# Dual-arm collaborative bench robot with a camera head

**Who needs it**
- An automation firm that builds screwing and assembly cells for electronics plants and test labs.
- One robot replaces a seated worker: two hands, and a view of both. People work beside it, and the firm's own fitters maintain it.

**What it must do**
- Each arm handles 3 kg, gripper included, and reaches at least 650 mm from the centre of its shoulder to the tool face.
- An elbow can move out of the way while its tool stays still.
- Both tools, pointing straight down, can meet on the bench 150 mm in front of the base.
- Every arm joint turns at 150°/s or more.
- Repeatability is ±0.05 mm.
- The cameras can turn 50° to either side.

**Fits and connections**
- Tool face: ISO 9409-1-50-4-M6. Our grippers draw 0.8 A at 24 V and use one input and one output.
- The base bolts to a flat bench with M8 bolts put in from above, and returns to the same place after removal. We drill the bench to suit.
- Base and torso, with everything that sticks out of them, stay within 560 mm wide and 480 mm deep.
- Total mass is under 80 kg.
- Supply: 230 V AC, about 500 W in normal use.

**Safety and surroundings**
- Dry indoor use, IP30.
- The robot is to be assessed to ISO 10218-1. Our cells' stop buttons, guards and enabling switches connect to it.
- After a stop, a trapped person can be freed by hand. Arms hold their position when power fails.
- No loose wires on the arms.

**Volume, service and cost**
- 60 robots a year.
- A failed joint is replaced on site without measuring the whole arm again.
- Mid-priced for its class. Tooling must make sense at this volume.

The designer's answer:

**What the arm has to hold**

The elbow must move while the tool stays still. Six axes fix a tool's position and direction with nothing to spare, so each arm gets seven, alternating roll and bend. I make upper arm and forearm 300 mm each. The wrist adds 94 mm to the last ring and 53 mm to the tool face, so the arm reaches 747 mm from J2, where the first three axes meet.

I budget 15.3 kg for the arm beyond J2, centred about 0.33 m out. Stretched level, J2 holds 3 × 9.81 × 0.747 = 22 N m of payload and 15.3 × 9.81 × 0.33 = 50 N m of arm, 72 N m in all. The elbow holds 3 × 9.81 × 0.447 = 13 N m and 8.6 × 9.81 × 0.21 = 18 N m, together 31 N m. J6 holds about 6 N m.

**Where the shoulders point**

J1 could point level to the side. I point it 35.6° up and 36.8° forward instead. That brings each J2 in by 152 × (1 − 0.65) = 53 mm, and gravity's torque about J1 falls to cos 35.6° = 0.81 of its level value. The direction in which a straight arm lines up with J1 also lies up in the air, away from the work.

J2 then stands 569 mm above the bench and 293 mm from the middle. A tool pointing down has its wrist 147 mm up, so 600 mm of arm covers √(600² − 422²) = 426 mm on the plan. On the centre line that ends about 200 mm before the base. J2 is then close to its limit of ±115°, even with the elbow swung outward.

**One joint module in three sizes**

Motors in the torso with belts would lighten the arms, but seven drives would have to cross each other's joints. I put a complete drive in each joint: a hollow strain wave unit with its own crossed roller bearing, a frameless motor, a spring brake, two encoder rings and a drive board.

- J1 and J2: size 25, 80 to 1. The motor gives 1.4 × 80 × 0.7 = 78 N m against 72 needed, with a peak of 137. The elbow's size 17 unit, rated 31 N m, would be too little here.
- J3 to J5: size 17, 100 to 1, rated 31 N m with a peak of 54. J4 needs all 31, and so does J3 with the elbow bent square.
- J6 and J7: size 14, 100 to 1, rated 10 N m with a peak of 28.

At 180°/s the large motor turns at 30 × 80 = 2400 rpm and the others at 3000. The brakes hold 2 × 80 = 160, 0.8 × 100 = 80 and 0.3 × 100 = 30 N m at the output before losses, all well above the static loads.

The rotor's absolute ring gives the fine angle and has 17 bits. Behind 80 to 1 one step is 0.6 µrad, or 0.00045 mm at 747 mm, so the gear's accuracy and the structure will set repeatability.

Motor housings are turned in 6061-T6, rotor shafts and output flanges in 7075-T6. Each module goes into its link through one pilot bore, and a dowel at each end clocks it. Its drive stores the zero measured between those dowels, so a fitter changes a module without measuring the whole arm. At J2 the output dowel's 0.02 mm of play, 28.5 mm from the axis, can still shift a tool 747 mm away by 0.5 mm, and the housing dowel's, 51 mm out, by 0.3 mm more. At the elbow they are still 0.45 and 0.24 mm, so the fitter corrects the zero of any changed joint. A pointer that comes with the robot, screwed to the tool face off its axis, has to meet a mark on the bench again at the joint angles kept for it.

**Links that open from one side**

A fork round each bend joint would halve the bending in the link, but it would cover the side from which the module is plugged. I use one-sided brackets and let the crossed roller bearing take the moment. Between them sit pods, each holding a bend and a roll module at right angles. The wrist pod's roll axis runs 40 mm beside the forearm's. That costs the controller a simple closed solution for the wrist.

At 120 of each link a year a die would not pay, and milling such hollow shapes from solid wastes most of the block. Brackets and pods are sand-cast in A356, heat-treated to T6, with one core each. Pod walls are 4.5 mm and drafts 1.5°. Milling is kept to the joint ends, the recesses for covers and the screw faces. Heavy places, such as the feet of the shoulder bracket's ribs and the bolt bosses in the base, need risers or chills, which I accept as foundry work. The covers carry hardly any load, so they are printed in resin and painted.

**Torso: a frame inside, shells outside**

A load-bearing shell would save pieces. In PA12 it would be about forty times less stiff than aluminium at the same section, so a welded 6061-T6 frame carries the arms. A box column of 80 × 140 × 6 mm stands on a 10 mm foot, and two 90 × 6 mm tube stubs lead to the shoulder plates. Both arms stretched forward load the column with about 226 N m at rest. The stubs meet it 228 mm above the foot, and there it turns by 226 000 × 228 / (69 000 × 6.4 × 10⁶) = 0.00012 rad, or 0.11 mm at tools 0.94 m away. The same load repeats the same sag. Foot and shoulder faces are milled after welding, so distortion does not reach the arms.

The base is a sand casting 470 mm wide with 7 mm walls, closed by a 10 mm plate. Six M8 bolts go down through wells in its ledges into the bench, and two 8 mm pins bring it back to its place.

Chest, waist and back are printed in PA12. So are the side shells and blue strips, since their moulds would be the tooling that 60 robots a year repay most slowly. A side shell closes round its arm's root, so it comes off only after the arm.

**Power, stopping and wires**

Two 1000 W supplies give 48 V for the drives, and a 24 V supply feeds the computer and safety relay. Stop button, guard and enabling switch act on a two-channel relay that drops two contactors in series. Motors and brakes lose power and the springs hold the arms, while the logic rail stays on. Each arm has its own hold-to-run button on the back, which feeds that arm's brake rail alone, so someone can push the arm aside. One button for both would let the arm that nobody holds sink onto the trapped person. The buttons draw on the 48 V supplies, so with the mains off they open no brake. A battery for the brake and logic rails has to be added.

One harness per arm, 5 mm thick as far as J6, runs from board to board inside the hollow joints and brackets. Its tubes have a bore of 10 mm, and 6.5 mm at the wrist. A nylon mouth rounds the edge over which it twists. The arms have no mechanical end stops. The drives alone keep a joint from winding up its harness, and that deserves a fault test. A tool at π × 0.747 = 2.3 m/s, or more when several joints turn, can also strike the worker beside it. A safety controller separate from the computer must watch each joint's angle, speed and current too, and drop the relay at limits that contact tests set. All three reach it through the drive board that moves the joint, so the fault test must also show that this board cannot blind it. Which controller can do this over the arms' CAN, and whether the joints need a second way to it, has still to be worked out.

**Order of building**

Modules are built and run in on the bench. The base is closed and the waist shell screwed on. The frame, already carrying the controller, is bolted down with a straight driver from above. Then come the arm roots with J1, the side shells, neck and head, chest and back. The shoulder brackets follow, and the rest of each arm, built aside, goes onto its bracket in one piece, with the harness plugged before each pod's cover goes on. Chest and back come off again with the head in place.

**Check against the brief**

- Payload of 3 kg: to be tested. J3 and J4 sit at their continuous rating with the load at the tool face. J2 is only 8% below its own, on a budgeted mass and an assumed gear efficiency of 0.7, so both must be measured. A gripper that carries it further out uses peak torque and must not hold there for long, so the controller closes the joint's brake whenever the arm waits there.
- Reach: met, 747 mm. Free elbow: met, seven axes.
- Tools meeting before the base: missed with straight grippers, else to be tested. Each arm reaches the centre line about 200 mm out, but the wrist pods are about 145 mm across, so the grippers must reach inward to touch. The part of each that touches the other must stand at least 145 / 2 = 73 mm to the side of the tool face's centre, on an adapter or bent fingers that eat into the 3 kg. The firm has yet to be asked whether its grippers allow that.
- Joint speed: to be tested. The rating is 180°/s, but the limits from the contact tests may hold an arm below 150°/s beside people. It then needs a scanner that slows it only while someone is near, and the model has none.
- Repeatability: to be tested.
- Camera turn: met, ±60°.
- Tool face: met in its sizes, with four M6 on a 50 mm circle, but spigot, recess and pin hole still need their fits on the drawing. Tool supply: met by rating, 1 A, with one input and one output.
- Bench bolts: met, six M8 from above. Return to place: provided for by the two pins, but what their play does at the tools is to be tested.
- Base and torso: depth met, width not shown. They are about 500 × 423 mm, from terminals to mains switch and from base front to stop button. Mains plug, data plugs and wires share the 60 mm left in width, so angled ones may have to be chosen.
- Mass: met on an estimate of 70 kg, to be weighed.
- Supply: 230 V met; 500 W to be tested.
- IP30: missed. The air slots are 2.2 mm wide, but the head is open by more than 10 mm before and behind the neck so that it can tilt, and a 2.5 mm probe enters there. The neck needs a soft gaiter up to the head. Its shape has still to be worked out, since it has to follow the tilt from −15° to 20° without being caught between yoke and post. Elsewhere the probe stays out: the gap under the side panels is 2 mm, where 3 mm would admit it, and that round each arm root is 1.2 mm, since a shell that sits off centre can double it on one side.
- ISO 10218-1: missed as long as no safety controller watches the joints. Freeing by hand: missed with the mains off until the battery is there, otherwise to be tested. Holding at power failure: provided for, to be tested.
- Cell safety connections: met, on the base's terminals. No loose wires: met.
- Joint change on site: to be tested.
- Volume: castings, turned parts and prints suit 60 a year, and no shell needs a mould. Cost: not costed. Prices for the 14 joint modules, castings and prints must be set against the class before release.

The model that follows has neither the safety controller nor the neck's gaiter nor the battery, and all three hold up its release. The pointer for the joints' zeros has still to be drawn too.

design.py (build123d, millimetres) builds the pieces and their assembly, and ends with product, the parts list, where each made piece names the folder of its shop programs. Part 1 of 4:

FILE: design.py
"""Dual-arm collaborative bench robot: two seven-axis arms of 3 kg payload, a torso with the controller, and a camera head."""

import math
from collections import defaultdict, namedtuple
from contextlib import contextmanager
from functools import cache
from itertools import accumulate
from types import SimpleNamespace as Sizes

from build123d import *


AL, HARD_AL, CAST, SHEET = "aluminium 6061-T6", "aluminium 7075-T6", "aluminium A356", "aluminium 5052-H32"  # the castings are heat-treated to T6
NYLON, RESIN, BUSH, FELT = "PA12", "resin", "PA6", "felt"

# ---------------------------------------------------------------- axes
SHOULDER = (194, -37, 481)  # centre of J1's ring
RISE, SWEEP = 35.6, 36.8  # J1 points up and forward
POSE = (57.6, 52.2, 0.8, 92.1, 0.9, 38.3, -12)  # J1 to J7, from the straight arm
LIMITS = (180, 115, 180, 120, 180, 120, 180)
UPPER_ARM = FOREARM = 300
JOINT_SPEED, PAYLOAD = 180, 3

# ---------------------------------------------------------------- joint modules
# z runs along the joint's axis toward its output, from the seat of the gear unit's flange. Insides
RING_W, RING_WALL, RING_GAP = 9, 2, 0.5  # the ring cover over each joint
FACE = RING_W / 2  # a link ends this far from the ring's centre
ROLL_SEAT = -1  # a roll joint's seat, from its ring's centre
FIT, BOND, PRESS, JOURNAL = 0.02, 0.05, 0.011, 0.008  # on diameter: a pilot's play, an adhesive gap, a dowel's grip, a k5 bearing seat's grip
DOWEL_ZONE = 0.025  # the position zone of a clocking dowel's hole, from the seat and the pilot beside it
LEAD_IN = 0.5
HOUSING_FLANGE, SEAT_RING, OUTPUT_FLANGE, HUB_H = 3, 10, 4, 4
SEAL_T, SEAL_GAP, SEAL_UNDER = 3, 2.5, 0.025  # the felt ring, the room that squeezes it by a sixth, and the share by which it is cut under size
SKIRT, SUNK = 0.8, 0.3  # how far the output flange reaches over the gear's output, and how deep its own screws lie
MOUTH_H, MOUTH_SEAT, TUBE_STOP = 2.5, 1.5, 0.6  # the nylon bush at the cable tube's front end, and the ledge between the two
BOARD_HOLE, BOARD_T, BOARD_PCD, STANDOFF = 8, 1.6, 48, 9
BOARD_SCREWS, BRAKE_SCREWS = 90, 0  # angles of the first of three
SPIDER = Sizes(t=6, hub=24, arm=7, blend=3, recess=1.5, recess_d=41)  # carries the cable tube's rear bearing
BOARD_GROMMET = Sizes(hole=BOARD_HOLE, bore=5, wall=BOARD_T, d=12, lip=1.8)  # its pierced skin grips the harness
LEAD_ANGLE, LINK_ANGLE, THROUGH_ANGLE, BRAKE_LEAD, ENCODER_LEAD = 30, 270, 150, 270, 175  # where the drive boards have their sockets
SIGNAL_MOUTH, SIGNAL_LEAD_R = 21.5, 25  # the radii of the sockets for brake and encoders, and of their leads
# The radii of the other sockets' mouths, how far the plugs stand out of them, and the wires' height over the board.
DRIVE_BOARD = Sizes(name="Drive board", d=56, motor=22.5, link=24.5, through=16.8, plug=0, high=2.5)
SHOULDER_BOARD = Sizes(name="Shoulder drive board", d=76, motor=30, link=33, through=20, plug=8.5, high=4.5)
ENCODER = Sizes(d=32, w=3, behind=0.5, between=2, tongue=1.2, track=25, screw=5)  # the rings' tracks face each other across the reader's tongue
READER_SCREWS = ((-21.5, -5), (-21.5, 5))
DOWEL_D, DOWEL_L, DOWEL_SEAT = 3, 6, 3.5
GEAR_EFFICIENCY = 0.7


def joint_size(**sizes):
    """One size of joint, with the stations along its axis."""
    m = Sizes(**sizes)
    m.input_z = m.out_z + 1 - m.length
    m.flange_d, m.flange_z = m.out_d + 4, m.out_z + OUTPUT_FLANGE
    m.tube_d, m.tube_seat = m.tube.d, m.tube.bearing[0]
    m.mouth_d, m.hub_d, m.wall_z = m.tube_d + 4, m.tube_d + 8, m.flange_z + m.bolt_wall
    m.shaft_bore = m.tube_d + 0.8
    m.mouth_z = m.flange_z + HUB_H - MOUTH_SEAT
    m.pilot_d, m.nose_d = m.body + 4, m.ring_d - 2 * RING_WALL
    m.collar_z = m.input_z - m.rotor_hub
    m.rotor_z = m.collar_z + 0.8
    m.stack_z = m.rotor_z + 2
    m.floor_z = m.collar_z - 3.5
    m.race_z = m.floor_z - m.bearing[2]
    m.brake_z = m.race_z - m.wave.high
    m.back_z = m.brake_z - m.brake_l
    m.flats_z, m.spider_z = m.brake_z - 1, m.back_z - STANDOFF
    m.board_z = m.spider_z - SPIDER.t
    m.sleeve_z = m.back_z - ENCODER.behind - ENCODER.w
    m.slow_ring_z = m.sleeve_z - ENCODER.between - ENCODER.w
    m.lead_r, m.lead_way = (m.motor_d + m.gap_d) / 4, 3 * m.lead_d + 0.5
    m.rated = min(m.gear_torque, round(m.torque * m.ratio * GEAR_EFFICIENCY))  # the peak is the drive board's current limit
    return m


LARGE_TUBE = Sizes(name="Large", d=13, bore=10, bearing_no="6701", bearing=(12, 18, 4), grams=(1, 2))
SMALL_TUBE = Sizes(name="Small", d=9, bore=6.5, bearing_no="MR128", bearing=(8, 12, 3.5), grams=(0.4, 0.7))
# The gear units are the high-torque series, which has the outer sizes of the standard one.
SIZE_25 = joint_size(
    size=25, ring_d=124, bend_seat=-17, bolt_wall=6.5, rotor_hub=16.5, tube=LARGE_TUBE, board=SHOULDER_BOARD, lead_d=2, flats=18, cap_d=70,
    ratio=80, gear_torque=82, peak=137, od=115, flange_t=9, pcd=102, n=12, screw=4, screw_l=20, body=90, depth=27.5, length=55.5, bore=29, shaft=35,
    out_z=21, out_d=76, out_pcd=57, out_n=12, out_screw_l=16, input_d=42, input_pcd=35.5, input_screw_l=20, gear_grams=(1428, 420, 200),
    motor_d=85, stack=13, motor_l=24, gap_d=63, rotor_bore=51, rim=2.2, torque=1.4, motor_grams=(164, 168, 120),
    bearing_no=6804, bearing=(20, 32, 7), wave=Sizes(od=31.6, bore=26.4, t=0.4, high=1.6, free=2.5, newtons=50),
    brake_d=76, brake_l=17, brake_pcd=66, brake_torque=2, brake_grams=(388, 17))
SIZE_17 = joint_size(
    size=17, ring_d=102, bend_seat=-16, bolt_wall=4, rotor_hub=12.5, tube=LARGE_TUBE, board=DRIVE_BOARD, lead_d=1.5, flats=16, cap_d=50,
    ratio=100, gear_torque=31, peak=54, od=84, flange_t=7, pcd=74, n=12, screw=3, screw_l=16, body=64, depth=28.5, length=56.5, bore=19, shaft=24,
    out_z=20, out_d=54, out_pcd=40, out_n=12, out_screw_l=12, input_d=32, input_pcd=25.5, input_screw_l=16, gear_grams=(680, 200, 120),
    motor_d=60, stack=10, motor_l=19, gap_d=43, rotor_bore=33, rim=1.8, torque=0.5, motor_grams=(68, 70, 54),
    bearing_no=6803, bearing=(17, 26, 5), wave=Sizes(od=25.6, bore=21.4, t=0.3, high=1.4, free=2.5, newtons=40),
    brake_d=54, brake_l=13, brake_pcd=42, brake_torque=0.8, brake_grams=(135, 15))
SIZE_14 = joint_size(
    size=14, ring_d=90, bend_seat=-8, bolt_wall=4, rotor_hub=13, tube=SMALL_TUBE, board=DRIVE_BOARD, lead_d=1.5, flats=11.2, cap_d=None,
    ratio=100, gear_torque=10, peak=28, od=74, flange_t=7, pcd=64, n=8, screw=3, screw_l=16, body=54, depth=26, length=52.5, bore=14, shaft=18,
    out_z=19, out_d=45, out_pcd=34, out_n=8, out_screw_l=12, input_d=27, input_pcd=20.5, input_screw_l=16, gear_grams=(483, 142, 74),
    motor_d=50, stack=8, motor_l=16, gap_d=35, rotor_bore=26, rim=1.6, torque=0.25, motor_grams=(40, 43, 33),
    bearing_no=6801, bearing=(12, 21, 5), wave=Sizes(od=20.6, bore=17, t=0.25, high=1.2, free=1.9, newtons=25),
    brake_d=54, brake_l=13, brake_pcd=42, brake_torque=0.3, brake_grams=(135, 15))
JOINT_SIZES = (SIZE_25, SIZE_17, SIZE_14)

# ---------------------------------------------------------------- pods
# A pod holds a bend joint along x and a roll joint along z; bend and roll are the distances to their rings.
# rows: sections from the inner corner (x, z) to the outer side (x, z), their half width, and how far the belly leans outward in %.
# seam: the cover's edge (x, z, radius). screws: from the cover's surface to the lug that takes them, and the lug's length. bed: the frame in which the cover is printed.
# cheeks: pads inside that stiffen the seam's corner (y, x, z, diameter)
CAST_WALL, COVER_WALL, SEAM, DRAFT, STOCK = 4.5, 2.5, 0.4, 1.5, 2
CREST, CREST_BAND = 0.8, 19  # the raised middle of a cover, and the band round it
SHOULDER_POD = Sizes(
    name="Shoulder pod", bend=70, roll=147, bend_size=SIZE_25, roll_size=SIZE_17, crest=True, cheeks=(43, 35, 70, 84), bed=Rot(0, 0, 0),
    rows=((62, 63, 46, -62, 62, 0), (57, 66, 22, -64, 64, -3), (53, 72, -11, -66, 67, -6), (52, 80, -50, -52, 69, -5), (51, 89, -77, -16, 68, -1),
          (51, 99, -82, 30, 61, 1), (51, 109, -68, 70, 54, -4), (51, 120, -54, 99, 51, -2), (51, 131, -51, 123, 51, 0)),
    seam=((32, -130, 0), (32, 82, 45), (-130, 98, 0)),
    screws=(((-72, 33, 27), (30, 38.5, 38.5), 15), ((-41, 54, -14), (30, 38, -38), 15)))
ELBOW_POD = Sizes(
    name="Elbow pod", bend=71, roll=133, bend_size=SIZE_17, roll_size=SIZE_17, crest=True, cheeks=None, bed=Rot(0, 0, 0),
    rows=((63, 52, 48, -53, 53, -1), (58, 55, 26, -60, 58, -6), (55, 61, -5, -66, 66, -10), (53, 69, -43, -56, 71, -8), (53, 77, -72, -23, 72, -4),
          (53, 87, -81, 21, 68, 1), (53, 96, -73, 60, 60, 0), (52, 107, -59, 88, 54, -2), (51, 117, -52, 110, 52, 0)),
    seam=((32, -130, 0), (32, 82, 45), (-130, 98, 0)),
    screws=(((-70, 35, 27), (30, 33, 33), 15), ((-50, 39, -33), (30, 33, -33), 15)))
WRIST_POD = Sizes(
    name="Wrist pod", bend=123, roll=94, bend_size=SIZE_14, roll_size=SIZE_14, crest=False, cheeks=None, bed=Rot(0, 30, 0),
    rows=((109, 45, 102, -52, 47, -1), (99, 46, 82, -64, 53, 2), (89, 47, 52, -73, 62, 8), (80, 49, 12, -71, 69, 8), (71, 53, -29, -51, 73, 7),
          (62, 57, -59, -17, 70, 5), (54, 63, -68, 22, 61, 2), (48, 70, -59, 52, 52, -2), (45, 80, -48, 72, 46, -1)),
    seam=((75, -130, 0), (75, 6, 45), (-130, 112, 0)),
    screws=(((11, 39, -58), (80, 31, -41), 26), ((-49, 37, -12), (-28, 35, 54), 29)))
LUG_D, TUBE_D, RECESS_D = 10, 9, 6.6  # round a cover screw: the casting's lug, the cover's tube, the recess for the head

# ---------------------------------------------------------------- brackets
# A bracket stands on a roll joint's output (z) and carries a bend joint's output on its plate, at the given height and offset.
# rows: z, half width, x of the outer edge, x of the crown. inner: the inner face's height on the axis, its slope, and the radius into the plate.
# lid: where the plate's cover begins in z, and the x of its ledge. lid_screws: (y, z) pairs.
# collar: the length of the turned step on its foot.
# ribs: y and z at which the plate's solid flanks begin. clip: where the harness is held (x, z)
SHOULDER_BRACKET = Sizes(
    name="Shoulder bracket", roll_size=SIZE_25, bend_size=SIZE_25, height=152, offset=SHOULDER_POD.bend, inner=(55, 0, 25), hollow_from=-70, collar=4,
    rows=((FACE, 62, 1, 62), (15, 62, 6, 65), (30, 62, 21, 74), (50, 62, 52, 90), (75, 62, 86, 104), (105, 62, 100, 110), (152, 62, 102, 111), (185, 62, 102, 110), (218, 62, 101, 106)),
    lid=(100, 99), lid_screws=((38, 184), (38, 111)), ribs=(34, 36), clip=(96, 113), harness=5)
UPPER_BRACKET = Sizes(
    name="Upper arm bracket", roll_size=SIZE_17, bend_size=SIZE_17, height=UPPER_ARM - SHOULDER_POD.roll, offset=ELBOW_POD.bend, inner=(41, 18, 22), hollow_from=12, collar=0,
    rows=((FACE, 51, 1, 51), (14, 51, 12, 56), (26, 51, 33, 67), (47, 51, 69, 88), (65, 51, 86, 99), (90, 51, 95, 104), (120, 51, 97, 106), (153, 51, 98, 106), (180, 51, 98, 105), (208, 51, 96, 101)),
    lid=(88, 94), lid_screws=((28, 176), (11.5, 96)), ribs=(26, 56), clip=(91, 112), harness=5)
FORE_BRACKET = Sizes(
    name="Forearm bracket", roll_size=SIZE_17, bend_size=SIZE_14, height=FOREARM - ELBOW_POD.roll, offset=83, inner=(41, 18, 42), hollow_from=12, collar=0,
    rows=((FACE, 51, 1, 51), (14, 51, 4, 54), (26, 51, 16, 64), (41, 50, 48, 85), (60, 49, 84, 104), (83, 48, 104, 114), (111, 47, 109, 117), (140, 46, 110, 118), (167, 45, 110, 118), (192, 45, 110, 117), (216, 45, 109, 114)),
    lid=(104, 108), lid_screws=((24, 190), (28, 114)), ribs=None, clip=(105, 122), harness=5)
BRACKETS, PODS = (SHOULDER_BRACKET, UPPER_BRACKET, FORE_BRACKET), (SHOULDER_POD, ELBOW_POD, WRIST_POD)
CLIP = Sizes(w=10, t=1.2, screw=8, end=13)  # a nylon P-clip; screw and end count from the cable's side
MAGNET = Sizes(d=5, t=2, screws=(2, 6, 10))  # a bracket's cap sticks to the heads of these output screws
PLATE_BOSS, BOSS_STEP, LID_RIM, LID_LEDGE, LID_CORNER = 1.5, 0.8, 3, 4.2, 8
INNER_EDGE, END_EDGE = 2, 1.5  # the radii round a bracket's inner face and over its plate's round end
PORT = Sizes(w=42, z0=157, z1=181, floor=97, top=102.5, socket=(32, 11), screws=(11.5, 151.5), groove=(16.5, 0.8))  # the socket's recess in the upper arm's cover
CHANNEL = Sizes(d=8, x=112, z0=132, z1=165)  # inside the forearm's cover, where the harness swings out to enter J6's tube

# ---------------------------------------------------------------- arm root and tool end, from their rings' centres
ROOT = Sizes(foot_z=-125, flange_d=156, flange_t=10, pcd=140, n=8, d=128, bore=121, pilot_d=126, pilot_l=2, plate_t=12)
WINDOW = Sizes(angle=180, z=-96, w=56, h=32, r=10, floor=50)  # in the root, toward the chest: J1's plug is reached through it
TOOL = Sizes(d=76, split_z=24, shoulder_z=47, face_z=53, bore=62, board_z=31, ceiling_z=42, pcd=69.4, n=8, button_z=37, board_d=60, board_hole=10, board_pcd=52, buttons=(35, 145, 215, 325))
TOOL_LEAD_R, TOOL_PLUG, BUTTON_PLUGS = 23.5, 15, (45, 135, 225, 315)  # where the leads of socket and buttons meet the tool board
ISO_9409 = Sizes(spigot=63, recess=31.5, recess_depth=6.5, pcd=50, pin=6)  # ISO 9409-1-50-4-M6

# ---------------------------------------------------------------- base
BASE = Sizes(w=470, d=398, rim_z=1, ledge=52, corner=16, edge=7, top=105, wall=7, pad=14, plate=10, rim=5, plate_corner=10, boss=20, head_z=41)
# The raised middle: z, half width, y of front and back, corner radius.
HUMP_ROWS = ((-6, 162, -205, 191, 6), (26, 160, -202, 189, 8), (52, 159, -197, 188, 13), (74, 158, -181, 187, 22), (92, 157, -156, 186, 29), (105, 156, -128, 185, 32))
COVE = ((-0.3, 3.6), (0.9, 0.9), (4, -0.6))  # between the raised middle and the ledges: height, and how far it stands out
# Of the wells in the ledges, the inner ones take the plate's screws and the outer ones the bench's M8 bolts, from above
BASE_BOLTS, BENCH_BOLTS = ([(sx * x, y) for sx in (-1, 1) for y in (-180, -86, 110)] for x in (173, 221))
BENCH_PINS, BENCH_PIN_D = ((-197, -133), (197, 160)), 8  # H7, for the bench's locating pins
CABLE_HOLES, AIR_HOLES, AIR_HOLE_D = ((102, 40), (-102, 40)), ((-112, -10), (-112, 90)), 25  # for power and data, and for the safety circuits
BASE_GROMMET, COLUMN_GROMMET = Sizes(hole=32, bore=25, wall=BASE.wall, d=38, lip=2), Sizes(hole=25, bore=20, wall=6, d=31, lip=2)
VENT_W = 2.2  # IP30: no slot lets a probe of 2.5 through
# Side panels, in (y, z): outline, the notches in the wall behind them, and their screws.
PANEL_T, PANEL_Z, NOTCH_TOP = 2, (2, 45), 42  # IP30 holds for the gap under the panels too
SIGNAL_PANEL = Sizes(side=-1, y0=-176, y1=74, notches=((-163, -101), (-54, 60)), screws=((-170, 16), (-170, 38), (-66, 16), (-66, 38), (68, 16), (68, 38)))
MAINS_PANEL = Sizes(side=1, y0=-76, y1=104, notches=((-64, -10), (4, 92)), screws=((-70, 16), (-70, 38), (-4, 16), (-4, 38), (98, 16), (98, 38)))
PANEL_STUD, PANEL_VENTS = (12, 16), Sizes(at=(56, 26), h=28, pitch=5, n=14)
TERMINALS, INLET, DATA_SOCKETS = (5, 27), (-37, 26), ((-151, 20), (-132, 20), (-113, 20))
TERMINAL_CUT, TERMINAL_SCREWS, INLET_CUT = (84, 20), 96, (47.5, 27.5)

# ---------------------------------------------------------------- frame and controller
PLATE_T = 10
COLUMN = Sizes(w=80, d=140, wall=6, r=6, y=78, z0=BASE.top + PLATE_T, z1=430, cable_z=200)
STUB_D, STUB_WALL = 90, 6
FOOT = Sizes(w=164, y0=-70, y1=158)
FOOT_BOLTS = [(sx * 70, y) for sx in (-1, 1) for y in (-58, 124, 146)]  # before and behind the stubs, where a driver comes straight down
TOP_PLATE = Sizes(w=84, y0=-60, y1=125)
TRAY = Sizes(t=4, half=140, z0=165, z1=325, flange=80, radius=4)
TRAY_SCREWS = [(sx * 22, z) for sx in (-1, 1) for z in (173, 317)]  # x, z
CHEST_SCREWS = [(sx * 70, z) for sx in (-1, 1) for z in (252, 294)]  # x, z
SHELL_POST = Sizes(d=12, l=25, at=((76, 180), (76, 230), (76, 280)))  # y, z on the tray's flange; they stand along J1's axis
REAR_SCREWS = [(sx * 18, z) for sx in (-1, 1) for z in (235, 385)]  # x, z
WAIST_SCREWS = [(sx * 96, y) for sx in (-1, 1) for y in (-98, 128)]  # x, y
# Bought boxes: size, the spacing of their mounting threads, and where they stand.
DRIVE_SUPPLY = Sizes(size=(124, 225, 41), holes=(50, 150), thread=4, at=((-68, 62), (68, 62)))
LOGIC_SUPPLY = Sizes(size=(215, 115, 30), holes=(150, 50), thread=4, at=((0, -118),))
COMPUTER = Sizes(size=(116, 126, 48), holes=(100, 100), thread=4, at=((0, 245),))
SAFETY_RELAY = Sizes(size=(45, 96, 62), holes=(0, 70), thread=4, at=((-108, 250),))
CONTACTOR = Sizes(size=(36, 68, 60), holes=(0, 50), thread=4, at=((105, 205), (105, 287)))
RESISTOR = Sizes(size=(40, 110, 20), holes=(0, 96), thread=4, at=((-100, 250),))
POWER_BOARD = Sizes(w=50, h=120, holes=(42, 112), at=(105, 245), standoff=10, inlet=6, resistor=-10.5, bus=35, rails=8, release=(-11, -3.5), arms=((-17, -8), (-17, 18)))
EARTH_STUDS = ((150, -37), (150, PANEL_STUD[0]))
SUPPLY_SCREW_Z = 1.7  # sunk so far that the screws enter a supply by less than 4
FAN, STOP_BUTTON = Sizes(w=60, t=25, holes=50, at=(74, 262)), (-74, 262)  # x, z on the back
RELEASE_BUTTONS = ((74, 318), (-74, 318))  # for the left and the right arm

# ---------------------------------------------------------------- torso
# Round the torso from the belly over the top: y, z, half width of the middle band, its dip at x = 0, fullness of the flank. The back
TORSO_ROWS = ((-85, 76, 108, 0, 1.45), (-128, 105, 112, 0, 1.45), (-146, 155, 118, 0, 1.45), (-154, 212, 124, 0, 1.5), (-154, 278, 130, 0, 1.55), (-144, 345, 130, 0, 1.6),
              (-122, 405, 122, 0, 1.6), (-92, 452, 99, 0, 1.55), (-52, 487, 78, 2, 1.55), (-5, 504, 69, 10, 1.6), (45, 515, 71, 10, 1.75), (94, 520, 84, 9, 1.9),
              (140, 497, 96, 4, 2.0), (168, 440, 104, 0, 2.2), (177, 360, 110, 0, 2.3), (178, 275, 114, 0, 2.1), (177, 190, 114, 0, 1.8), (171, 112, 110, 0, 1.55),
              (120, 76, 108, 0, 1.45), (15, 72, 108, 0, 1.45))
TORSO_TIP = (212, 15, 312)
FLANK_STEP = 0.02  # the flank falls away behind the strip
SHELL_WALL, WAIST_Z, NAPE_Y, REAR_Y = 3, 206, 100, 134  # the seams of waist, nape and back
NAPE_POST_Y = 55
CHEST_SLOPE = 30  # the chest shell comes off along this slope
CHEST_BED, STRIP_BED = Rot(-14, 0, 0), Rot(90 - CHEST_SLOPE, 0, 0)  # the frames in which the chest shell and the strips are printed
# The strip's centre line: x, height square to that slope, and distance along it.
STRIP_LINE = ((0, 96, 232), (36, 106, 239), (68, 133, 256), (92, 168, 274), (110, 205, 291), (120, 245, 302), (118, 275, 307), (102, 316, 309),
              (80, 362, 302), (64, 405, 282), (57, 447, 239), (61, 472, 211), (68, 488, 192), (84, 505, 160), (110, 522, 130))
STRIP_W, STRIP_PROUD, STRIP_DEPTH = 10, 0.6, 1.2
CUFF = ((70, -28), (86, -74), (101, -104), (110, -128), (100, -175))  # the shoulder's cone: radius, z from J1's ring
CUFF_MOUTH, CUFF_BLEND = 130.4, 22  # the mouth stands 1.2 off the arm's root

# ---------------------------------------------------------------- neck and head
NECK_Y, PAN_Z, TILT_Z = -15, 586, 688
SERVO = Sizes(d=44, l=34, out_d=28, out_l=3, bore=10, pcd=34, out_pcd=20)
SOCKET = Sizes(d=81, top_d=72, z0=468, wall=2.5, pcd=52)
MOUNT = Sizes(foot_d=78, foot_t=6, pcd=68, d=59, bore=53, throat=42, throat_l=16, lid_t=6)
POST = Sizes(w=35, shoulder=17, bore=27, floor=5, cross_bore=26, cheek=3.5, outline=((72, 0), (69, 13), (58, 34), (44, 56), (38, 74), (38, 110), (31, 120)))  # diameter, z above the pan face
# The head's pieces stand about the tilt axis.
HEAD = Sizes(half=(114, 68, 55), centre=(0, -10, 7), fullness=1.87, wall=2.5, seam_drop=22, seam_slope=14, screws=(88, -8))
EYE = Sizes(d=35, at=(65, -50, -19), dip=40, depth=12, holes=16)
YOKE = Sizes(gap=1, cheek=7, radius=28, ear_z=-56, ear_r=13, plate=4, feet=((-42, -8, -29), (-42, 8, -29), (68, 10, -22)), tab_w=16, tab_t=6, bar_screw=14)
BAR_T = 3
PAN_RANGE, TILT_RANGE = (-60, 60), (-15, 20)


# ================================================================ shapes that many pieces use
UP = (Align.CENTER, Align.CENTER, Align.MIN)
CUT, KEEP = Mode.SUBTRACT, Mode.INTERSECT
PITCH = {2: 0.4, 2.5: 0.45, 3: 0.5, 4: 0.7, 5: 0.8, 6: 1, 8: 1.25, 10: 1.5}
CLEAR = {2: 2.4, 2.5: 2.9, 3: 3.4, 4: 4.5, 5: 5.5, 6: 6.6, 8: 9}
Drill = namedtuple("Drill", "at along d depth tap thread ream sink pitch", defaults=(0, 0, 0, 0, 0))


def sin(degrees):
    return math.sin(math.radians(degrees))


def cos(degrees):
    return math.cos(math.radians(degrees))


def tan(degrees):
    return math.tan(math.radians(degrees))


def circle_of(pcd, count, first=0):
    return [(pcd / 2 * cos(first + k * 360 / count), pcd / 2 * sin(first + k * 360 / count)) for k in range(count)]


def corners_of(spacing, centre=(0, 0)):
    return sorted({(centre[0] + sx * spacing[0] / 2, centre[1] + sy * spacing[1] / 2) for sx in (-1, 1) for sy in (-1, 1)})


def along_x(x=0, y=0, z=0):
    """The frame of a bend joint."""
    return Plane((x, y, z), (0, 0, 1), (1, 0, 0))


def facing(at, way):
    return Plane(Vector(at), z_dir=Vector(way))


def rod(d, low, high, at=Plane.XY):
    return Solid.make_cylinder(d / 2, high - low, at.offset(low))


def block(x0, x1, y0, y1, z0, z1):
    return Solid.make_box(x1 - x0, y1 - y0, z1 - z0, Plane((x0, y0, z0)))


def half_section(outline):
    """The sketch of a round piece, from its (diameter, z) outline."""
    return Face(Wire.make_polygon([(d / 2, 0, z) for d, z in outline]))


def turned(outline, at=Plane.XY):
    return Solid.revolve(half_section(outline), 360, Axis.Z).moved(at.location)


def chamfered(outline):
    """An outline of (diameter, z) and (diameter, z, chamfer) corners, with the chamfers cut."""
    out = []
    for k, (d, z, *size) in enumerate(outline):
        for other in (outline[k - 1], outline[(k + 1) % len(outline)]) if size else ():
            share = size[0] / math.hypot((other[0] - d) / 2, other[1] - z)
            out.append((d + (other[0] - d) * share, z + (other[1] - z) * share))
        out += [] if size else [(d, z)]
    return out


def rounded(corners, at=Plane.XY):
    """A face from its corners (u, v, radius)."""
    face = Face(Wire.make_polygon([c[:2] for c in corners]))
    for u, v, radius in corners:
        if radius:
            face = face.fillet_2d(radius, [face.vertices().sort_by_distance((u, v, 0))[0]])
    return face.moved(at.location)


def prism(face, way):
    return Solid.extrude(face, Vector(way))


def drafted(corners, lean, reach=120):
    """An outline in XZ drawn out both ways along y, shifting toward lean as it leaves the parting."""
    wire, shift = rounded(corners, Plane.XZ).outer_wire(), Vector(lean[0], 0, lean[1]) * reach * tan(DRAFT)
    return Solid.make_loft([wire.moved(Pos(shift + Vector(0, -reach, 0))), wire, wire.moved(Pos(shift + Vector(0, reach, 0)))], ruled=True)


def smoothed(rows):
    """A further row between each two, on a curve through their neighbours."""
    ends = [[2 * a - b for a, b in zip(*pair)] for pair in (rows[:2], rows[:-3:-1])]
    padded, out = [ends[0], *rows, ends[1]], []
    for p, q, r, s in zip(padded, padded[1:], padded[2:], padded[3:]):
        out += [q, [(9 * (b + c) - a - d) / 16 for a, b, c, d in zip(p, q, r, s)]]
    return [*out, rows[-1]]


def inset(grid, wall):
    """A grid of closed rings of points, moved inward square to its surface."""
    out = []
    for i, ring in enumerate(grid):
        before, after = grid[max(i - 1, 0)], grid[min(i + 1, len(grid) - 1)]
        out.append([p + (after[j] - before[j]).cross(ring[(j + 1) % len(ring)] - ring[j - 1]).normalized() * wall for j, p in enumerate(ring)])
    return out


def lofted(grid):
    """A smooth solid through closed rings of points; each ring is four splines, each at a pace of its own."""
    wires = []
    for ring in grid:
        n, step = len(ring), len(ring) // 4
        ways = [(8 * (ring[(k + 1) % n] - ring[k - 1]) - ring[(k + 2) % n] + ring[k - 2]) / 12 for k in range(0, n, step)]
        wires.append(Wire([Edge.make_spline((ring * 2)[(pace - 1) * step:pace * step + 1], [ways[pace - 1] / pace, ways[pace % 4] / pace], parameters=[k * pace for k in range(step + 1)], scale=False) for pace in (1, 2, 3, 4)]))
    return Solid.make_loft(wires)


def laid(part, bed):
    """A piece in the frame in which it is printed."""
    with BuildPart() as piece:
        add(part.moved(bed.inverse()))
    return piece.part


def holes(frame, spots, z, d, depth, way=-1, **more):
    """Drilled holes from the level z of a frame; depth is to the drill's point."""
    return [Drill(frame.from_local_coords((x, y, z)), frame.z_dir * way, d, depth, **more) for x, y in spots]


def taps(frame, spots, z, size, thread, way=-1, through=False, fine=0):
    """Tapped holes; a blind one is drilled three pitches deeper than its thread."""
    pitch = fine or PITCH[size]
    core = round((size - pitch) * 20) / 20
    return holes(frame, spots, z, core, thread + (4 if through else 3) * pitch + 0.3 * core, way, tap=size, thread=thread + 2 * pitch * through, pitch=fine)


def bores(drills):
    """What the drills, taps, reamers and countersinks take away."""
    out = []
    for h in drills:
        full = h.depth - 0.3 * h.d
        wide, reach = (h.tap, h.thread) if h.tap else (h.ream, full - 0.5) if h.ream else (h.d, 0)
        mouth = [(h.sink, -0.2), (h.sink, 0), (wide, (h.sink - wide) / 2)] if h.sink else [(wide, -0.2)]
        step = [(wide, reach), (h.d, reach)] if reach else []
        out.append(turned([(0, -0.2), *mouth, *step, (h.d, full), (0, h.depth)], facing(h.at, h.along)))
    return out


# ================================================================ pods
def pod_named(name):
    return next(p for p in PODS if p.name == name)


def pod_necks(p):
    """Each neck's joint size, the frame of its ring, and its gear's seat in that frame."""
    return [(p.bend_size, along_x(p.bend), p.bend_size.bend_seat), (p.roll_size, Plane((0, 0, p.roll), (-1, 0, 0), (0, 0, 1)), ROLL_SEAT)]


@cache
def pod_skin(name, wall=0.0):
    p = pod_named(name)
    a, ra, b, rb = p.bend - FACE, p.bend_size.ring_d / 2, p.roll - FACE, p.roll_size.ring_d / 2
    grid = []
    for xi, zi, xo, zo, half, belly in smoothed([(a, ra, a, -ra, ra, 0), *p.rows, (rb, b, -rb, b, rb, 0)]):
        grid.append([Vector(xi + (xo - xi) * (1 - cos(t)) / 2, half * sin(t) * (1 - belly / 100 * cos(t)), zi + (zo - zi) * (1 - cos(t)) / 2) for t in range(0, 360, 18)])
    if wall:
        grid = inset(grid, wall)
        grid[0], grid[-1] = [Vector(a, q.Y, q.Z) for q in grid[0]], [Vector(q.X, q.Y, b) for q in grid[-1]]
    return lofted(grid)


def pod_opening(p, shift=0.0):
    """All that lies on the cover's side of the seam."""
    return drafted([*((x - shift, z - shift, r) for x, z, r in p.seam), (-130, -130 - shift, 0)], (-1, -1))


def pod_screws(p):
    """For each cover screw: its lug's face, looking at the cover, and the distance to the cover's surface."""
    pairs = [[Vector(q[0], side * q[1], q[2]) for q in screw[:2]] for screw in p.screws for side in (-1, 1)]
    return [(facing(lug, top - lug), (top - lug).length) for top, lug in pairs]


def pod_lugs(p):
    return [rod(LUG_D, -p.screws[k // 2][2], 0, lug) for k, (lug, _) in enumerate(pod_screws(p))]


@cache
def pod_room(name):
    """The hollow, up to the seat rings of both gears"""
    p = pod_named(name)
    with BuildPart() as room:
        add(pod_skin(name, CAST_WALL))
        add([rod(m.ring_d + 8, seat - HOUSING_FLANGE - SEAT_RING, FACE, ring) for m, ring, seat in pod_necks(p)], mode=CUT)
        if p.cheeks:
            y, x, z, d = p.cheeks
            add([rod(d, y, 90, facing((x, 0, z), (0, side, 0))) for side in (-1, 1)], mode=CUT)
        add(pod_opening(p), mode=Mode.ADD)
        add(pod_lugs(p), mode=CUT)
    return room.part


def neck_bore(m, seat):
    """Counterbore for the gear's flange, and the H7 pilot of the motor housing, as (diameter, z) from the ring's centre."""
    z, mouth = seat - HOUSING_FLANGE, FACE - RING_GAP
    return [(m.od + 1, mouth), (m.od + 1, z), (m.pilot_d + 2 * LEAD_IN, z), (m.pilot_d, z - LEAD_IN), (m.pilot_d, z - SEAT_RING)]


def screw_ring(pcd, count, own):
    """Two screws of each ring hold the module together by itself; the others join it to a link."""
    return [spot for k, spot in enumerate(circle_of(pcd, count)) if (k % (count // 2) == count // 4) == own]


def housing_dowel(m):
    return circle_of(m.pcd, 1, 180 / m.n)


def neck_holes(m, ring, seat):
    """The gear's screw ring, tapped all round, and the dowel that clocks the module."""
    z = seat - HOUSING_FLANGE
    return taps(ring, circle_of(m.pcd, m.n), z, m.screw, SEAT_RING, through=True) + holes(ring, housing_dowel(m), z, DOWEL_D - 0.2, DOWEL_SEAT + 1.5, ream=DOWEL_D - PRESS)


def pod_cover_taps(p):
    return [h for lug, _ in pod_screws(p) for h in taps(lug, [(0, 0)], 0, 3, 7)]


def make_pod(p):
    with BuildPart() as pod:
        add(pod_skin(p.name))
        add(pod_room(p.name), mode=CUT)
        for m, ring, seat in pod_necks(p):
            add(rod(m.nose_d, -FACE, FACE - RING_GAP, ring))  # carries the ring cover
            bore = neck_bore(m, seat)
            add(turned([(0, bore[0][1]), *bore, (m.pilot_d, bore[-1][1] - 1), (0, bore[-1][1] - 1)], ring), mode=CUT)
            add(bores(neck_holes(m, ring, seat)), mode=CUT)
        add(bores(pod_cover_taps(p)), mode=CUT)
    return pod.part


def cover_grip(length):
    """How far above its lug a cover screw's head lies."""
    return 25 if length > 45 else 10


def make_pod_cover(p):
    with BuildPart() as hollow:
        add(pod_skin(p.name, COVER_WALL))
        add([rod(TUBE_D, 0, length + 12, lug) for lug, length in pod_screws(p)], mode=CUT)
    with BuildPart() as cover:
        add(pod_skin(p.name))
        add(pod_opening(p, SEAM), mode=KEEP)
        if p.crest:
            add(pod_skin(p.name, -CREST) & pod_opening(p, CREST_BAND))
        add(hollow.part, mode=CUT)
        for lug, length in pod_screws(p):
            add(rod(LUG_D + 0.6, -15, 0, lug), mode=CUT)
            add(turned([(0, -1), (CLEAR[3], -1), (CLEAR[3], cover_grip(length)), (RECESS_D, cover_grip(length)), (RECESS_D, length + 25), (0, length + 25)], lug), mode=CUT)
    return laid(cover.part, p.bed)


# ================================================================ brackets
def bracket_named(name):
    return next(b for b in BRACKETS if b.name == name)


def bracket_seats(b):
    """Each joint's size, and the frame of its gear's seat."""
    return [(b.roll_size, Plane.XY.offset(ROLL_SEAT)), (b.bend_size, along_x(b.offset + b.bend_size.bend_seat, 0, b.height))]


def bracket_loft(rows):
    wires = []
    for z, half, edge, crown in smoothed(rows):
        back = Edge.make_three_point_arc((0, half, z), (-half, 0, z), (0, -half, z))
        front = Edge.make_spline([Vector(edge + (crown - edge) * sin(t), -half * cos(t), z) for t in range(0, 181, 15)], [Vector((crown - edge) * way * math.radians(15), 0, 0) for way in (1, -1)], parameters=list(range(13)), scale=False)
        wires.append(Wire([back, Edge.make_line((0, -half, z), (edge, -half, z)), front, Edge.make_line((edge, half, z), (0, half, z))]))
    return Solid.make_loft(wires)


def bracket_inside(b, wall=0.0):
    """The open corner in which the pod swings."""
    height, slope, radius = b.inner
    x, z = b.offset + FACE + PLATE_BOSS + wall, height - wall / cos(slope)
    return drafted([(-90, z - 90 * tan(slope), 0), (x, z + x * tan(slope), radius + wall), (x, 260, 0), (-90, 260, 0)], (1, -1))


def beyond_plate(b, radius):
    """What lies outside the plate's round end."""
    with BuildPart() as waste:
        add(block(-95, 140, -80, 80, b.height, 250))
        add(rod(2 * radius, -100, 145, along_x(0, 0, b.height)), mode=CUT)
    return waste.part


@cache
def bracket_skin(name):
    b = bracket_named(name)
    with BuildPart() as skin:
        add(bracket_loft(b.rows))
        add(bracket_inside(b), mode=CUT)
        fillet([edge for edge in skin.edges(Select.NEW) if edge.center().Z < b.rows[-1][0] - 1], INNER_EDGE)
        add(beyond_plate(b, b.bend_size.ring_d / 2 + 0.4), mode=CUT)
        fillet(skin.edges(Select.NEW).sort_by(Axis.X)[-1], END_EDGE)
        add(rod(b.bend_size.ring_d - 2 * BOSS_STEP, FACE, FACE + 6, along_x(b.offset, 0, b.height)))
    return skin.part


def lid_outline(b, inward=0.0):
    """The plate's cover, as a face on its ledge."""
    half, (start, ledge) = b.bend_size.ring_d / 2 - LID_RIM - inward, b.lid
    with BuildSketch() as outline:
        with BuildLine():
            FilletPolyline((half, b.height), (half, start + inward), (-half, start + inward), (-half, b.height), radius=max(LID_CORNER - inward, 2))
            ThreePointArc((-half, b.height), (0, b.height + half), (half, b.height))
        make_face()
    return outline.face().moved(Plane.YZ.offset(ledge).location)


def lid_screws(b):
    return [(side * y, z) for y, z in b.lid_screws for side in (-1, 1)]


def lid_opening(b):
    low, ledge = b.lid[0] + LID_LEDGE + 0.2, b.lid[1]
    return prism(lid_outline(b, LID_LEDGE).moved(Pos(-3, 0, 0)), (40, 0, 0)) & drafted([(ledge - 4, low, 0), (ledge + 32, low, 0), (ledge + 32, 260, 0), (ledge - 4, 260, 0)], (-1, 1))


def clip_seat(b):
    return Plane((b.clip[0] - b.harness / 2 - CLIP.t, 0, b.clip[1]), (0, 1, 0), (1, 0, 0))


def clip_screw(b):
    return clip_seat(b).shift_origin(clip_seat(b).origin + Vector(0, b.harness / 2 + CLIP.screw, 0))


def bracket_ribs(b, top):
    """They carry the plate's bending past its opening."""
    y, z = b.ribs
    return [block(b.offset - 25, top, *sorted((side * y, side * 80)), z, b.height + 10) for side in (-1, 1)]


@cache
def bracket_room(name, stock=0.0):
    """The hollow through which the cable runs from one joint to the next"""
    b = bracket_named(name)
    (roll, foot), (bend, plate) = bracket_seats(b)
    with BuildPart() as room:
        add(bracket_loft([(z + 4, half - 6, max(edge - 3, 1), crown - CAST_WALL - 1) for z, half, edge, crown in b.rows]))
        add([bracket_inside(b, CAST_WALL + 1), block(-90, b.hollow_from, -80, 80, -10, 250)], mode=CUT)
        add(beyond_plate(b, bend.ring_d / 2 - 5.6), mode=CUT)
        if b.ribs:
            add(bracket_ribs(b, 140), mode=CUT)
        add(lid_opening(b))
        if b.ribs:
            add(bracket_ribs(b, b.lid[1] + stock), mode=CUT)
        add([rod(roll.ring_d + 4, -10, roll.flange_t + roll.screw + 5, foot), rod(roll.body + 11, 0, roll.wall_z, foot), rod(roll.cap_d - 1, 0, roll.wall_z + stock, foot)], mode=CUT)
        add([rod(bend.body + 10, 0, bend.wall_z, plate), rod(bend.out_pcd + 9, 0, bend.wall_z + stock, plate)], mode=CUT)
        add([rod(LUG_D + 2, b.offset, b.lid[1] + stock, along_x(0, y, z)) for y, z in lid_screws(b)], mode=CUT)
        add(rod(LUG_D + 2, b.offset - clip_screw(b).origin.X, stock, clip_screw(b)), mode=CUT)
    return room.part


def gear_socket(m):
    """What a link on a gear's output leaves free: screw heads, gear, seal, and the H7 pilot of the output flange."""
    heads, seal = m.flange_t + m.screw + 0.5, m.out_z - 1 + SEAL_GAP
    return [(m.od + 2, 0), (m.od + 2, heads), (m.body + 2, heads), (m.body + 2, seal), (m.flange_d + 0.6, seal), (m.flange_d, seal + 0.3), (m.flange_d, m.flange_z), (m.hub_d + 1, m.flange_z), (m.hub_d + 1, m.wall_z)]


def dowel_spot(m):
    return circle_of(m.out_pcd, 1, 180 / m.out_n)


def output_holes(m, seat, z, depth, dowel_play=FIT):
    """The screw ring and the dowel on a gear's output, drilled from the gear's side."""
    return (holes(seat, screw_ring(m.out_pcd, m.out_n, False), z, CLEAR[m.screw], depth + 2, 1)
            + holes(seat, dowel_spot(m), z, DOWEL_D - 0.2, depth + 2.5, 1, ream=DOWEL_D + dowel_play, sink=DOWEL_D + 0.6))


def lid_taps(b):
    return taps(Plane.YZ, lid_screws(b), b.lid[1], 3, 6) + taps(clip_screw(b), [(0, 0)], 0, 4, 6.5)


def make_bracket(b):
    with BuildPart() as bracket:
        add(bracket_skin(b.name))
        add(bracket_room(b.name), mode=CUT)
        add(prism(lid_outline(b, -SEAM), (40, 0, 0)), mode=CUT)
        for m, seat in bracket_seats(b):
            add(turned([(0, 0), *gear_socket(m), (0, m.wall_z)], seat), mode=CUT)
        if b.collar:
            add(rod(2 * b.roll_size.ring_d, 0, FACE + b.collar) - rod(b.roll_size.ring_d - 2 * BOSS_STEP, 0, FACE + b.collar), mode=CUT)
        add(rod(b.roll_size.cap_d, ROLL_SEAT + b.roll_size.wall_z, 80), mode=CUT)  # way to the screws
        add(rod(m.out_pcd + 10, m.wall_z, m.wall_z + 5, seat), mode=CUT)  # seat of the plate's screws
        add(bores([h for m, seat in bracket_seats(b) for h in output_holes(m, seat, m.flange_z, m.bolt_wall)] + lid_taps(b)), mode=CUT)
    return bracket.part


LID_GRIP, LID_POCKET = 3, 4.5


def make_bracket_cover(b):
    ledge, ported = b.lid[1], b is UPPER_BRACKET
    with BuildPart() as pocket:
        add(prism(lid_outline(b, 9), (LID_POCKET, 0, 0)))
        add([rod(LUG_D, ledge, ledge + 9, along_x(0, y, z)) for y, z in lid_screws(b)], mode=CUT)
        if ported:
            add(block(ledge, ledge + 9, -PORT.w / 2 - 2, PORT.w / 2 + 2, PORT.z0, 220), mode=CUT)
    with BuildPart() as cover:
        add(bracket_loft(b.rows))
        add(prism(lid_outline(b), (40, 0, 0)), mode=KEEP)
        add(pocket.part, mode=CUT)
        if b is FORE_BRACKET:
            add(rod(CHANNEL.d, CHANNEL.z0, CHANNEL.z1, Plane((CHANNEL.x, 0, 0))), mode=CUT)
        for y, z in lid_screws(b):
            add([rod(CLEAR[3], ledge, ledge + 20, along_x(0, y, z)), rod(6, ledge + LID_GRIP, ledge + 20, along_x(0, y, z))], mode=CUT)
        if ported:
            (y, z), (apart, deep) = PORT.screws, PORT.groove
            floor = bracket_loft([(level, half, edge - deep, crown - deep) for level, half, edge, crown in b.rows])
            add(block(PORT.floor, ledge + 20, -PORT.w / 2, PORT.w / 2, PORT.z0, PORT.z1), mode=CUT)
            add(block(ledge, PORT.top, -PORT.socket[0] / 2 - 0.3, PORT.socket[0] / 2 + 0.3, PORT.z0 - PORT.socket[1] - 0.3, PORT.z0 + 1.8), mode=CUT)  # the socket's bed
            for side in (-1, 1):
                add([rod(CLEAR[2.5], ledge, ledge + 20, along_x(0, side * y, z)), rod(5.2, PORT.top + 1.5, ledge + 20, along_x(0, side * y, z))], mode=CUT)
                add(block(ledge, ledge + 20, side * apart - deep / 2, side * apart + deep / 2, b.lid[0] - 1, PORT.z0 + 1) - floor, mode=CUT)  # grooves beside the middle panel
    return cover.part


def magnet_seats(m):
    """On the heads of three output screws."""
    return [Plane((*circle_of(m.out_pcd, m.out_n)[k], ROLL_SEAT + m.wall_z + m.screw)) for k in MAGNET.screws]


def make_bracket_cap(b):
    """Closes the way to the roll joint's screws, and lifts off with a suction cup"""
    (height, slope, _), d = b.inner, b.roll_size.cap_d - 0.6
    face = Plane((0, 0, height - 0.3), (cos(slope), 0, sin(slope)), (-sin(slope), 0, cos(slope)))
    with BuildPart() as cap:
        add(rod(d, 0, 90))
        add(rod(2 * d, -4.5, 0, face), mode=KEEP)
        add(rod(d - 2.4, 0, 90) & rod(2 * d, -6, -1.8, face), mode=CUT)
        add([rod(MAGNET.d + 2.6, 0.4, 40, seat) & rod(2 * d, -40, -0.5, face) for seat in magnet_seats(b.roll_size)])
        add([rod(MAGNET.d + 0.3, 0, MAGNET.t, seat) for seat in magnet_seats(b.roll_size)], mode=CUT)
    return cap.part


# ================================================================ torso shells
@cache
def torso_skin(wall=0.0):
    tip_x, tip_y, tip_z = TORSO_TIP
    rings = []
    for band, flank in ((0, 0), (0.4, 0), (0.72, 0), (0.94, 0), (1, 0.07), (1, 0.18), (1, 0.33), (1, 0.5), (1, 0.66), (1, 0.8), (1, 0.9), (1, 0.965), (1, 1)):
        ring = []
        for y, z, half, dip, full in TORSO_ROWS:
            size = (1 - (0.985 * flank) ** full) ** (1 / full) * (1 - FLANK_STEP * min(flank / 0.15, 1))
            ring.append(Vector(half * band + (tip_x - half) * flank, tip_y + (y - tip_y) * size, tip_z + (z - dip * (1 - band * band) - tip_z) * size))
        rings.append(ring)
    grid = [[Vector(-q.X, q.Y, q.Z) for q in ring] for ring in rings[:0:-1]] + rings
    if wall:
        grid = inset(grid, -wall)
        grid[0], grid[-1] = [[Vector(side * (tip_x - wall), q.Y, q.Z) for q in ring] for side, ring in ((-1, grid[0]), (1, grid[-1]))]
    return lofted(grid)


@cache
def torso_wall():
    return torso_skin() - torso_skin(SHELL_WALL)


def root_frame(side):
    """At the centre of J1's ring, x level and to the rear."""
    axis = Vector(side * cos(RISE) * cos(SWEEP), -cos(RISE) * sin(SWEEP), sin(RISE))
    return Plane((side * SHOULDER[0], *SHOULDER[1:]), (side * sin(SWEEP), cos(SWEEP), 0), axis)


CHEST_WAY = Vector(0, -cos(CHEST_SLOPE), sin(CHEST_SLOPE))


@cache
def chest_field(outward, back=NAPE_Y, draft=0):
    """All that lies inside the strips' centre line, moved outward, and before the nape."""
    rows = [(-x, h, s) for x, h, s in STRIP_LINE[:0:-1]] + list(STRIP_LINE)
    line, wires = [Vector(x, h) for x, h, _ in rows], []
    ways = [(line[min(k + 1, len(line) - 1)] - line[max(k - 1, 0)]).normalized() for k in range(len(line))]
    paces = [0, *accumulate((b - a).length for a, b in zip(line, line[1:]))]
    for level in (0, 450):
        points = [q + Vector(w.Y, -w.X) * (outward + (level - s) * tan(draft)) + Vector(0, 0, level) for q, w, (_, _, s) in zip(line, ways, rows)]
        wires.append(Wire([Edge.make_spline(points, parameters=paces), Edge.make_line(points[-1], points[0])]))
    return Solid.make_loft(wires, ruled=True).moved(Plane((0, 0, 0), (1, 0, 0), CHEST_WAY).location) - block(-200, 200, back, 400, -100, 700)


def cuff(wall=0.0):
    """The cone round the arm's root."""
    points = [Vector(r - wall, 0, z) for r, z in CUFF]
    if wall:
        points[0] = Vector(CUFF_MOUTH / 2, 0, CUFF[0][1])
    ends = [Vector(0, 0, CUFF[-1][1]), Vector(0, 0, CUFF[0][1])]
    outline = Wire([Edge.make_spline(points[:-1]), *Wire.make_polygon([points[-2], points[-1], *ends, points[0]], close=False).edges()])
    return Solid.revolve(Face(outline), 360, Axis.Z).moved(root_frame(1).location * Rot(0, 0, 90))


def between_skins(start, way, d, length):
    """A boss from a face of the frame out to the middle of the shell's wall."""
    return rod(d, 0, length, facing(start, way)) & torso_skin(STRIP_DEPTH + 0.15)


def screw_well(start, way, size, grip):
    """Clearance hole through a boss, and the well down to the screw's head."""
    return turned([(0, -1), (CLEAR[size], -1), (CLEAR[size], grip), (2 * size, grip), (2 * size, 120), (0, 120)], facing(start, way))


SHELL_GRIP, SIDE_GRIP, BOSS_D, MOULD_DRAFT = 6, 3, 13, 1  # the draft is for moulds, should a larger series repay them
TRAY_Y = COLUMN.y - COLUMN.d / 2  # the tray's back lies on the column's front


def mitred(side, at):
    """The frame of a bar that stands along J1's axis on a side face."""
    way = root_frame(side).z_dir
    return Plane(at, (Vector(side, 0, 0) - way * abs(way.X)).normalized(), way)


def shell_posts(side):
    """The end of each post that carries a side shell."""
    return [mitred(side, (side * TRAY.half, y, z)).offset(SHELL_POST.l) for y, z in SHELL_POST.at]


def tapered(d, low, high, at):
    return turned([(0, low), (d, low), (d + 2 * (high - low) * tan(MOULD_DRAFT), high), (0, high)], at)


@cache
def shoulder(wall=0.0):
    """The torso with the cuff at +x blended in."""
    with BuildPart() as body:
        add(torso_skin(wall))
        add(cuff(wall))
        fillet(body.edges(Select.NEW), CUFF_BLEND + wall)
    return body.part


def side_field():
    """Between strip, waist and back."""
    return block(20, 400, -400, REAR_Y - SEAM, WAIST_Z + SEAM, 800) - chest_field(STRIP_W / 2 + SEAM, 250)


def side_bosses():
    return [tapered(BOSS_D, 0, 90, post) for post in shell_posts(1)]


def side_wells():
    return [tapered(8.4, SIDE_GRIP, 110, post) + rod(CLEAR[4], 0, SIDE_GRIP, post) for post in shell_posts(1)]

@cache
def make_left_shell():
    """The flank and shoulder at +x, in the frame of J1's ring."""
    with BuildPart() as shell:
        add(shoulder())
        add(side_field(), mode=KEEP)
        add(shoulder(SHELL_WALL), mode=CUT)
        add([boss & torso_skin(STRIP_DEPTH + 0.15) for boss in side_bosses()])
        add(side_wells(), mode=CUT)
    return laid(shell.part, root_frame(1).location)


def make_right_shell():
    with BuildPart() as shell:
        add(make_left_shell())
        mirror(about=Plane.XZ, mode=Mode.REPLACE)
    return shell.part


def make_chest_shell():
    """Slotted behind the neck, so that it comes off with the head in place."""
    spots = [(x, TRAY_Y - TRAY.t, z) for x, z in CHEST_SCREWS]
    with BuildPart() as shell:
        add(torso_wall())
        add(chest_field(STRIP_W / 2, NAPE_Y - SEAM), mode=KEEP)
        add(block(-250, 250, -250, 250, 100, 600) - chest_field(-STRIP_W / 2) - torso_skin(STRIP_DEPTH + 0.15), mode=CUT)  # the strips' bed
        add(rod(SOCKET.d + 2 * SEAM, 440, 600, Plane((0, NECK_Y, 0))), mode=CUT)
        add(block(-SOCKET.d / 2 - SEAM, SOCKET.d / 2 + SEAM, NECK_Y, 250, 440, 600), mode=CUT)
        add([between_skins(spot, (0, -1, 0), BOSS_D - 2, 190) for spot in spots])
        add([rod(3.4, 0, 15, facing(spot, (0, -1, 0))) for spot in spots], mode=CUT)
    return laid(shell.part, CHEST_BED)


def strip_field():
    return chest_field(STRIP_W / 2 - 0.1, NAPE_Y - SEAM, MOULD_DRAFT).cut(chest_field(0.2 - STRIP_W / 2, NAPE_Y, -MOULD_DRAFT), block(-250, 0.1, -460, 250, -100, 710))


@cache
def make_left_strip():
    with BuildPart() as strip:
        add(strip_field())
        add(torso_skin(-STRIP_PROUD), mode=KEEP)
        add(torso_skin(STRIP_DEPTH), mode=CUT)
    return laid(strip.part, STRIP_BED)


def make_right_strip():
    with BuildPart() as strip:
        add(make_left_strip())
        mirror(about=Plane.YZ, mode=Mode.REPLACE)
    return strip.part


def make_waist_shell():
    with BuildPart() as shell:
        add(torso_skin())
        add(block(-260, 260, -250, 250, BASE.top, WAIST_Z), mode=KEEP)
        with BuildPart(mode=CUT):
            add(torso_skin(SHELL_WALL))
            add([block(x - 10 if x > 0 else -200, 200 if x > 0 else x + 10, y - 10, y + 10, 60, BASE.top + SHELL_GRIP) for x, y in WAIST_SCREWS], mode=CUT)  # feet
        add(chest_field(STRIP_W / 2 + SEAM, -60), mode=CUT)
        add([rod(CLEAR[4], 100, BASE.top + SHELL_GRIP + 0.5, Plane((x, y, 0))) for x, y in WAIST_SCREWS], mode=CUT)
        add([block(x - VENT_W / 2, x + VENT_W / 2, 155, 200, 145, 180) for x in range(-80, 81, 10)], mode=CUT)  # air inlet
    return shell.part


PAD_Y = (172, 179)  # flat pads on the back, for fan and buttons


def make_rear_shell():
    """The service cover"""
    spots = [(x, COLUMN.y + COLUMN.d / 2, z) for x, z in REAR_SCREWS]
    stop, *releases = (facing((x, 0, z), (0, 1, 0)) for x, z in (STOP_BUTTON, *RELEASE_BUTTONS))
    with BuildPart() as shell:
        add(torso_wall())
        add(block(-250, 250, NAPE_Y, 250, WAIST_Z + SEAM, 600), mode=KEEP)
        add(block(-260, 260, 0, REAR_Y, 100, 610) - chest_field(STRIP_W / 2, 250), mode=CUT)
        add([between_skins(spot, (0, 1, 0), BOSS_D, 60) for spot in spots])
        add([block(FAN.at[0] - 32, FAN.at[0] + 32, *PAD_Y, FAN.at[1] - 32, FAN.at[1] + 32), rod(56, *PAD_Y, stop), *[rod(40, *PAD_Y, release) for release in releases]])
        add([screw_well(spot, (0, 1, 0), 4, SHELL_GRIP) for spot in spots], mode=CUT)
        add([rod(22.4, 160, 190, stop), rod(48, 160, PAD_Y[1] - 4, stop), *[rod(d, 160, end, release) for release in releases for d, end in ((19.4, 190), (33, PAD_Y[1] - 4))]], mode=CUT)
        for z in range(-24, 25, 4):
            half = math.sqrt(27 ** 2 - z ** 2)
            add([block(FAN.at[0] + x0, FAN.at[0] + x1, 160, 190, FAN.at[1] + z - VENT_W / 2, FAN.at[1] + z + VENT_W / 2) for x0, x1 in ((-half, -1), (1, half))], mode=CUT)
        add([rod(CLEAR[4], 160, 190, facing((x, 0, z), (0, 1, 0))) for x, z in corners_of((FAN.holes, FAN.holes), FAN.at)], mode=CUT)
    return shell.part


# ================================================================ neck and head
MOUNT_Z0, MOUNT_Z1 = COLUMN.z1 + PLATE_T, PAN_Z - SERVO.l - SERVO.out_l
SOCKET_LEDGE = 4


def nape():
    """Fills the chest's slot behind the neck, on a post that stands over the frame"""
    with BuildPart() as tongue:
        add(torso_wall())
        add(block(0.2 - SOCKET.d / 2, SOCKET.d / 2 - 0.2, NECK_Y, NAPE_Y - SEAM, 440, 600), mode=KEEP)
        add(rod(SOCKET.d - SOCKET.wall, 440, 600, Plane((0, NECK_Y, 0))), mode=CUT)
        add(between_skins((0, NAPE_POST_Y, MOUNT_Z0 + SEAM), (0, 0, 1), BOSS_D, 90))
    return tongue.part.moved(Pos(0, -NECK_Y, 0))


def make_neck_socket():
    r, top, wall = SOCKET.d / 2, PAN_Z - 0.6, SOCKET.wall
    with BuildPart() as socket:
        with BuildSketch(Plane.XZ):
            with BuildLine():
                Polyline((r, top - 26), (r, SOCKET.z0), (r - wall, SOCKET.z0), (r - wall, MOUNT_Z1), (SERVO.d / 2 + 0.5, MOUNT_Z1), (SERVO.d / 2 + 0.5, MOUNT_Z1 + SOCKET_LEDGE),
                         (r - wall, MOUNT_Z1 + SOCKET_LEDGE), (r - wall - 1, top - 15), (SOCKET.top_d / 2 - wall, top), (SOCKET.top_d / 2, top))
                TangentArc((r, top - 26), (SOCKET.top_d / 2, top), tangent=(0, 1))
            make_face()
        revolve(axis=Axis.Z)
        with Locations((0, 0, MOUNT_Z1 + SOCKET_LEDGE)), PolarLocations(SOCKET.pcd / 2, 3, 90):
            Hole(CLEAR[3] / 2, SOCKET_LEDGE + 1)
        add(nape())
    return socket.part


@cache
def head_skin(wall=0.0):
    x, y, z = (half - wall for half in HEAD.half)
    grid = []
    for t in (2, 8, 18, 32, 46, 60, 75, 90, 105, 120, 134, 148, 162, 172, 178):
        along, size = math.copysign(abs(cos(t)) ** (2 / HEAD.fullness), cos(t)), sin(t) ** (2 / HEAD.fullness)
        grid.append([Vector(HEAD.centre) + Vector(-x * along, y * size * cos(a), z * size * sin(a)) for a in range(45, 405, 30)])
    return lofted(grid)


HEAD_SEAM = Plane(Vector(HEAD.centre) - Vector(0, 0, HEAD.seam_drop), (1, 0, 0), (0, sin(HEAD.seam_slope), cos(HEAD.seam_slope)))
HEAD_SCREWS = [Plane(HEAD_SEAM.from_local_coords((side * HEAD.screws[0], HEAD.screws[1], 0)), (1, 0, 0), HEAD_SEAM.z_dir) for side in (-1, 1)]
EYES = [Plane((side * EYE.at[0], *EYE.at[1:]), (1, 0, 0), (0, -cos(EYE.dip), -sin(EYE.dip))) for side in (-1, 1)]
BAR = Plane((0, *EYE.at[1:]), (1, 0, 0), EYES[0].z_dir).offset(-EYE.depth - BAR_T)
HEAD_GRIP = 3


def make_head_dome():
    with BuildPart() as dome:
        add(head_skin())
        add(rod(300, 0, 120, HEAD_SEAM), mode=KEEP)
        add(head_skin(HEAD.wall).cut(*[rod(8, -1, 80, at) for at in HEAD_SCREWS]), mode=CUT)
        add([rod(2.3, 0, 10, at) for at in HEAD_SCREWS] + [rod(EYE.d + 1, -EYE.depth - 1, 20, at) for at in EYES], mode=CUT)
    return dome.part


def make_head_bowl():
    posts = [rod(9, -70, 0, Plane(foot)) for foot in YOKE.feet]
    slot = POST.w / 2 + YOKE.gap + YOKE.cheek + 0.6
    with BuildPart() as bowl:
        add(head_skin())
        add(rod(300, -120, 0, HEAD_SEAM), mode=KEEP)
        add(head_skin(HEAD.wall).cut(*posts, *[rod(10, -60, 1, at) for at in HEAD_SCREWS]), mode=CUT)
        add(prism(rounded([(-slot, -45, 6), (slot, -45, 6), (slot, 36, 6), (-slot, 36, 6)], Plane.XY.offset(-80)), (0, 0, 80)), mode=CUT)  # the neck swings in here
        add([rod(EYE.d + 0.6, -EYE.depth - 1, 40, at) for at in EYES], mode=CUT)
        add([rod(2.3, -8, 0, Plane(foot)) for foot in YOKE.feet], mode=CUT)
        add([rod(d, -60, top, at) for at in HEAD_SCREWS for d, top in ((3.2, 1), (6.4, -HEAD_GRIP))], mode=CUT)
    return bowl.part
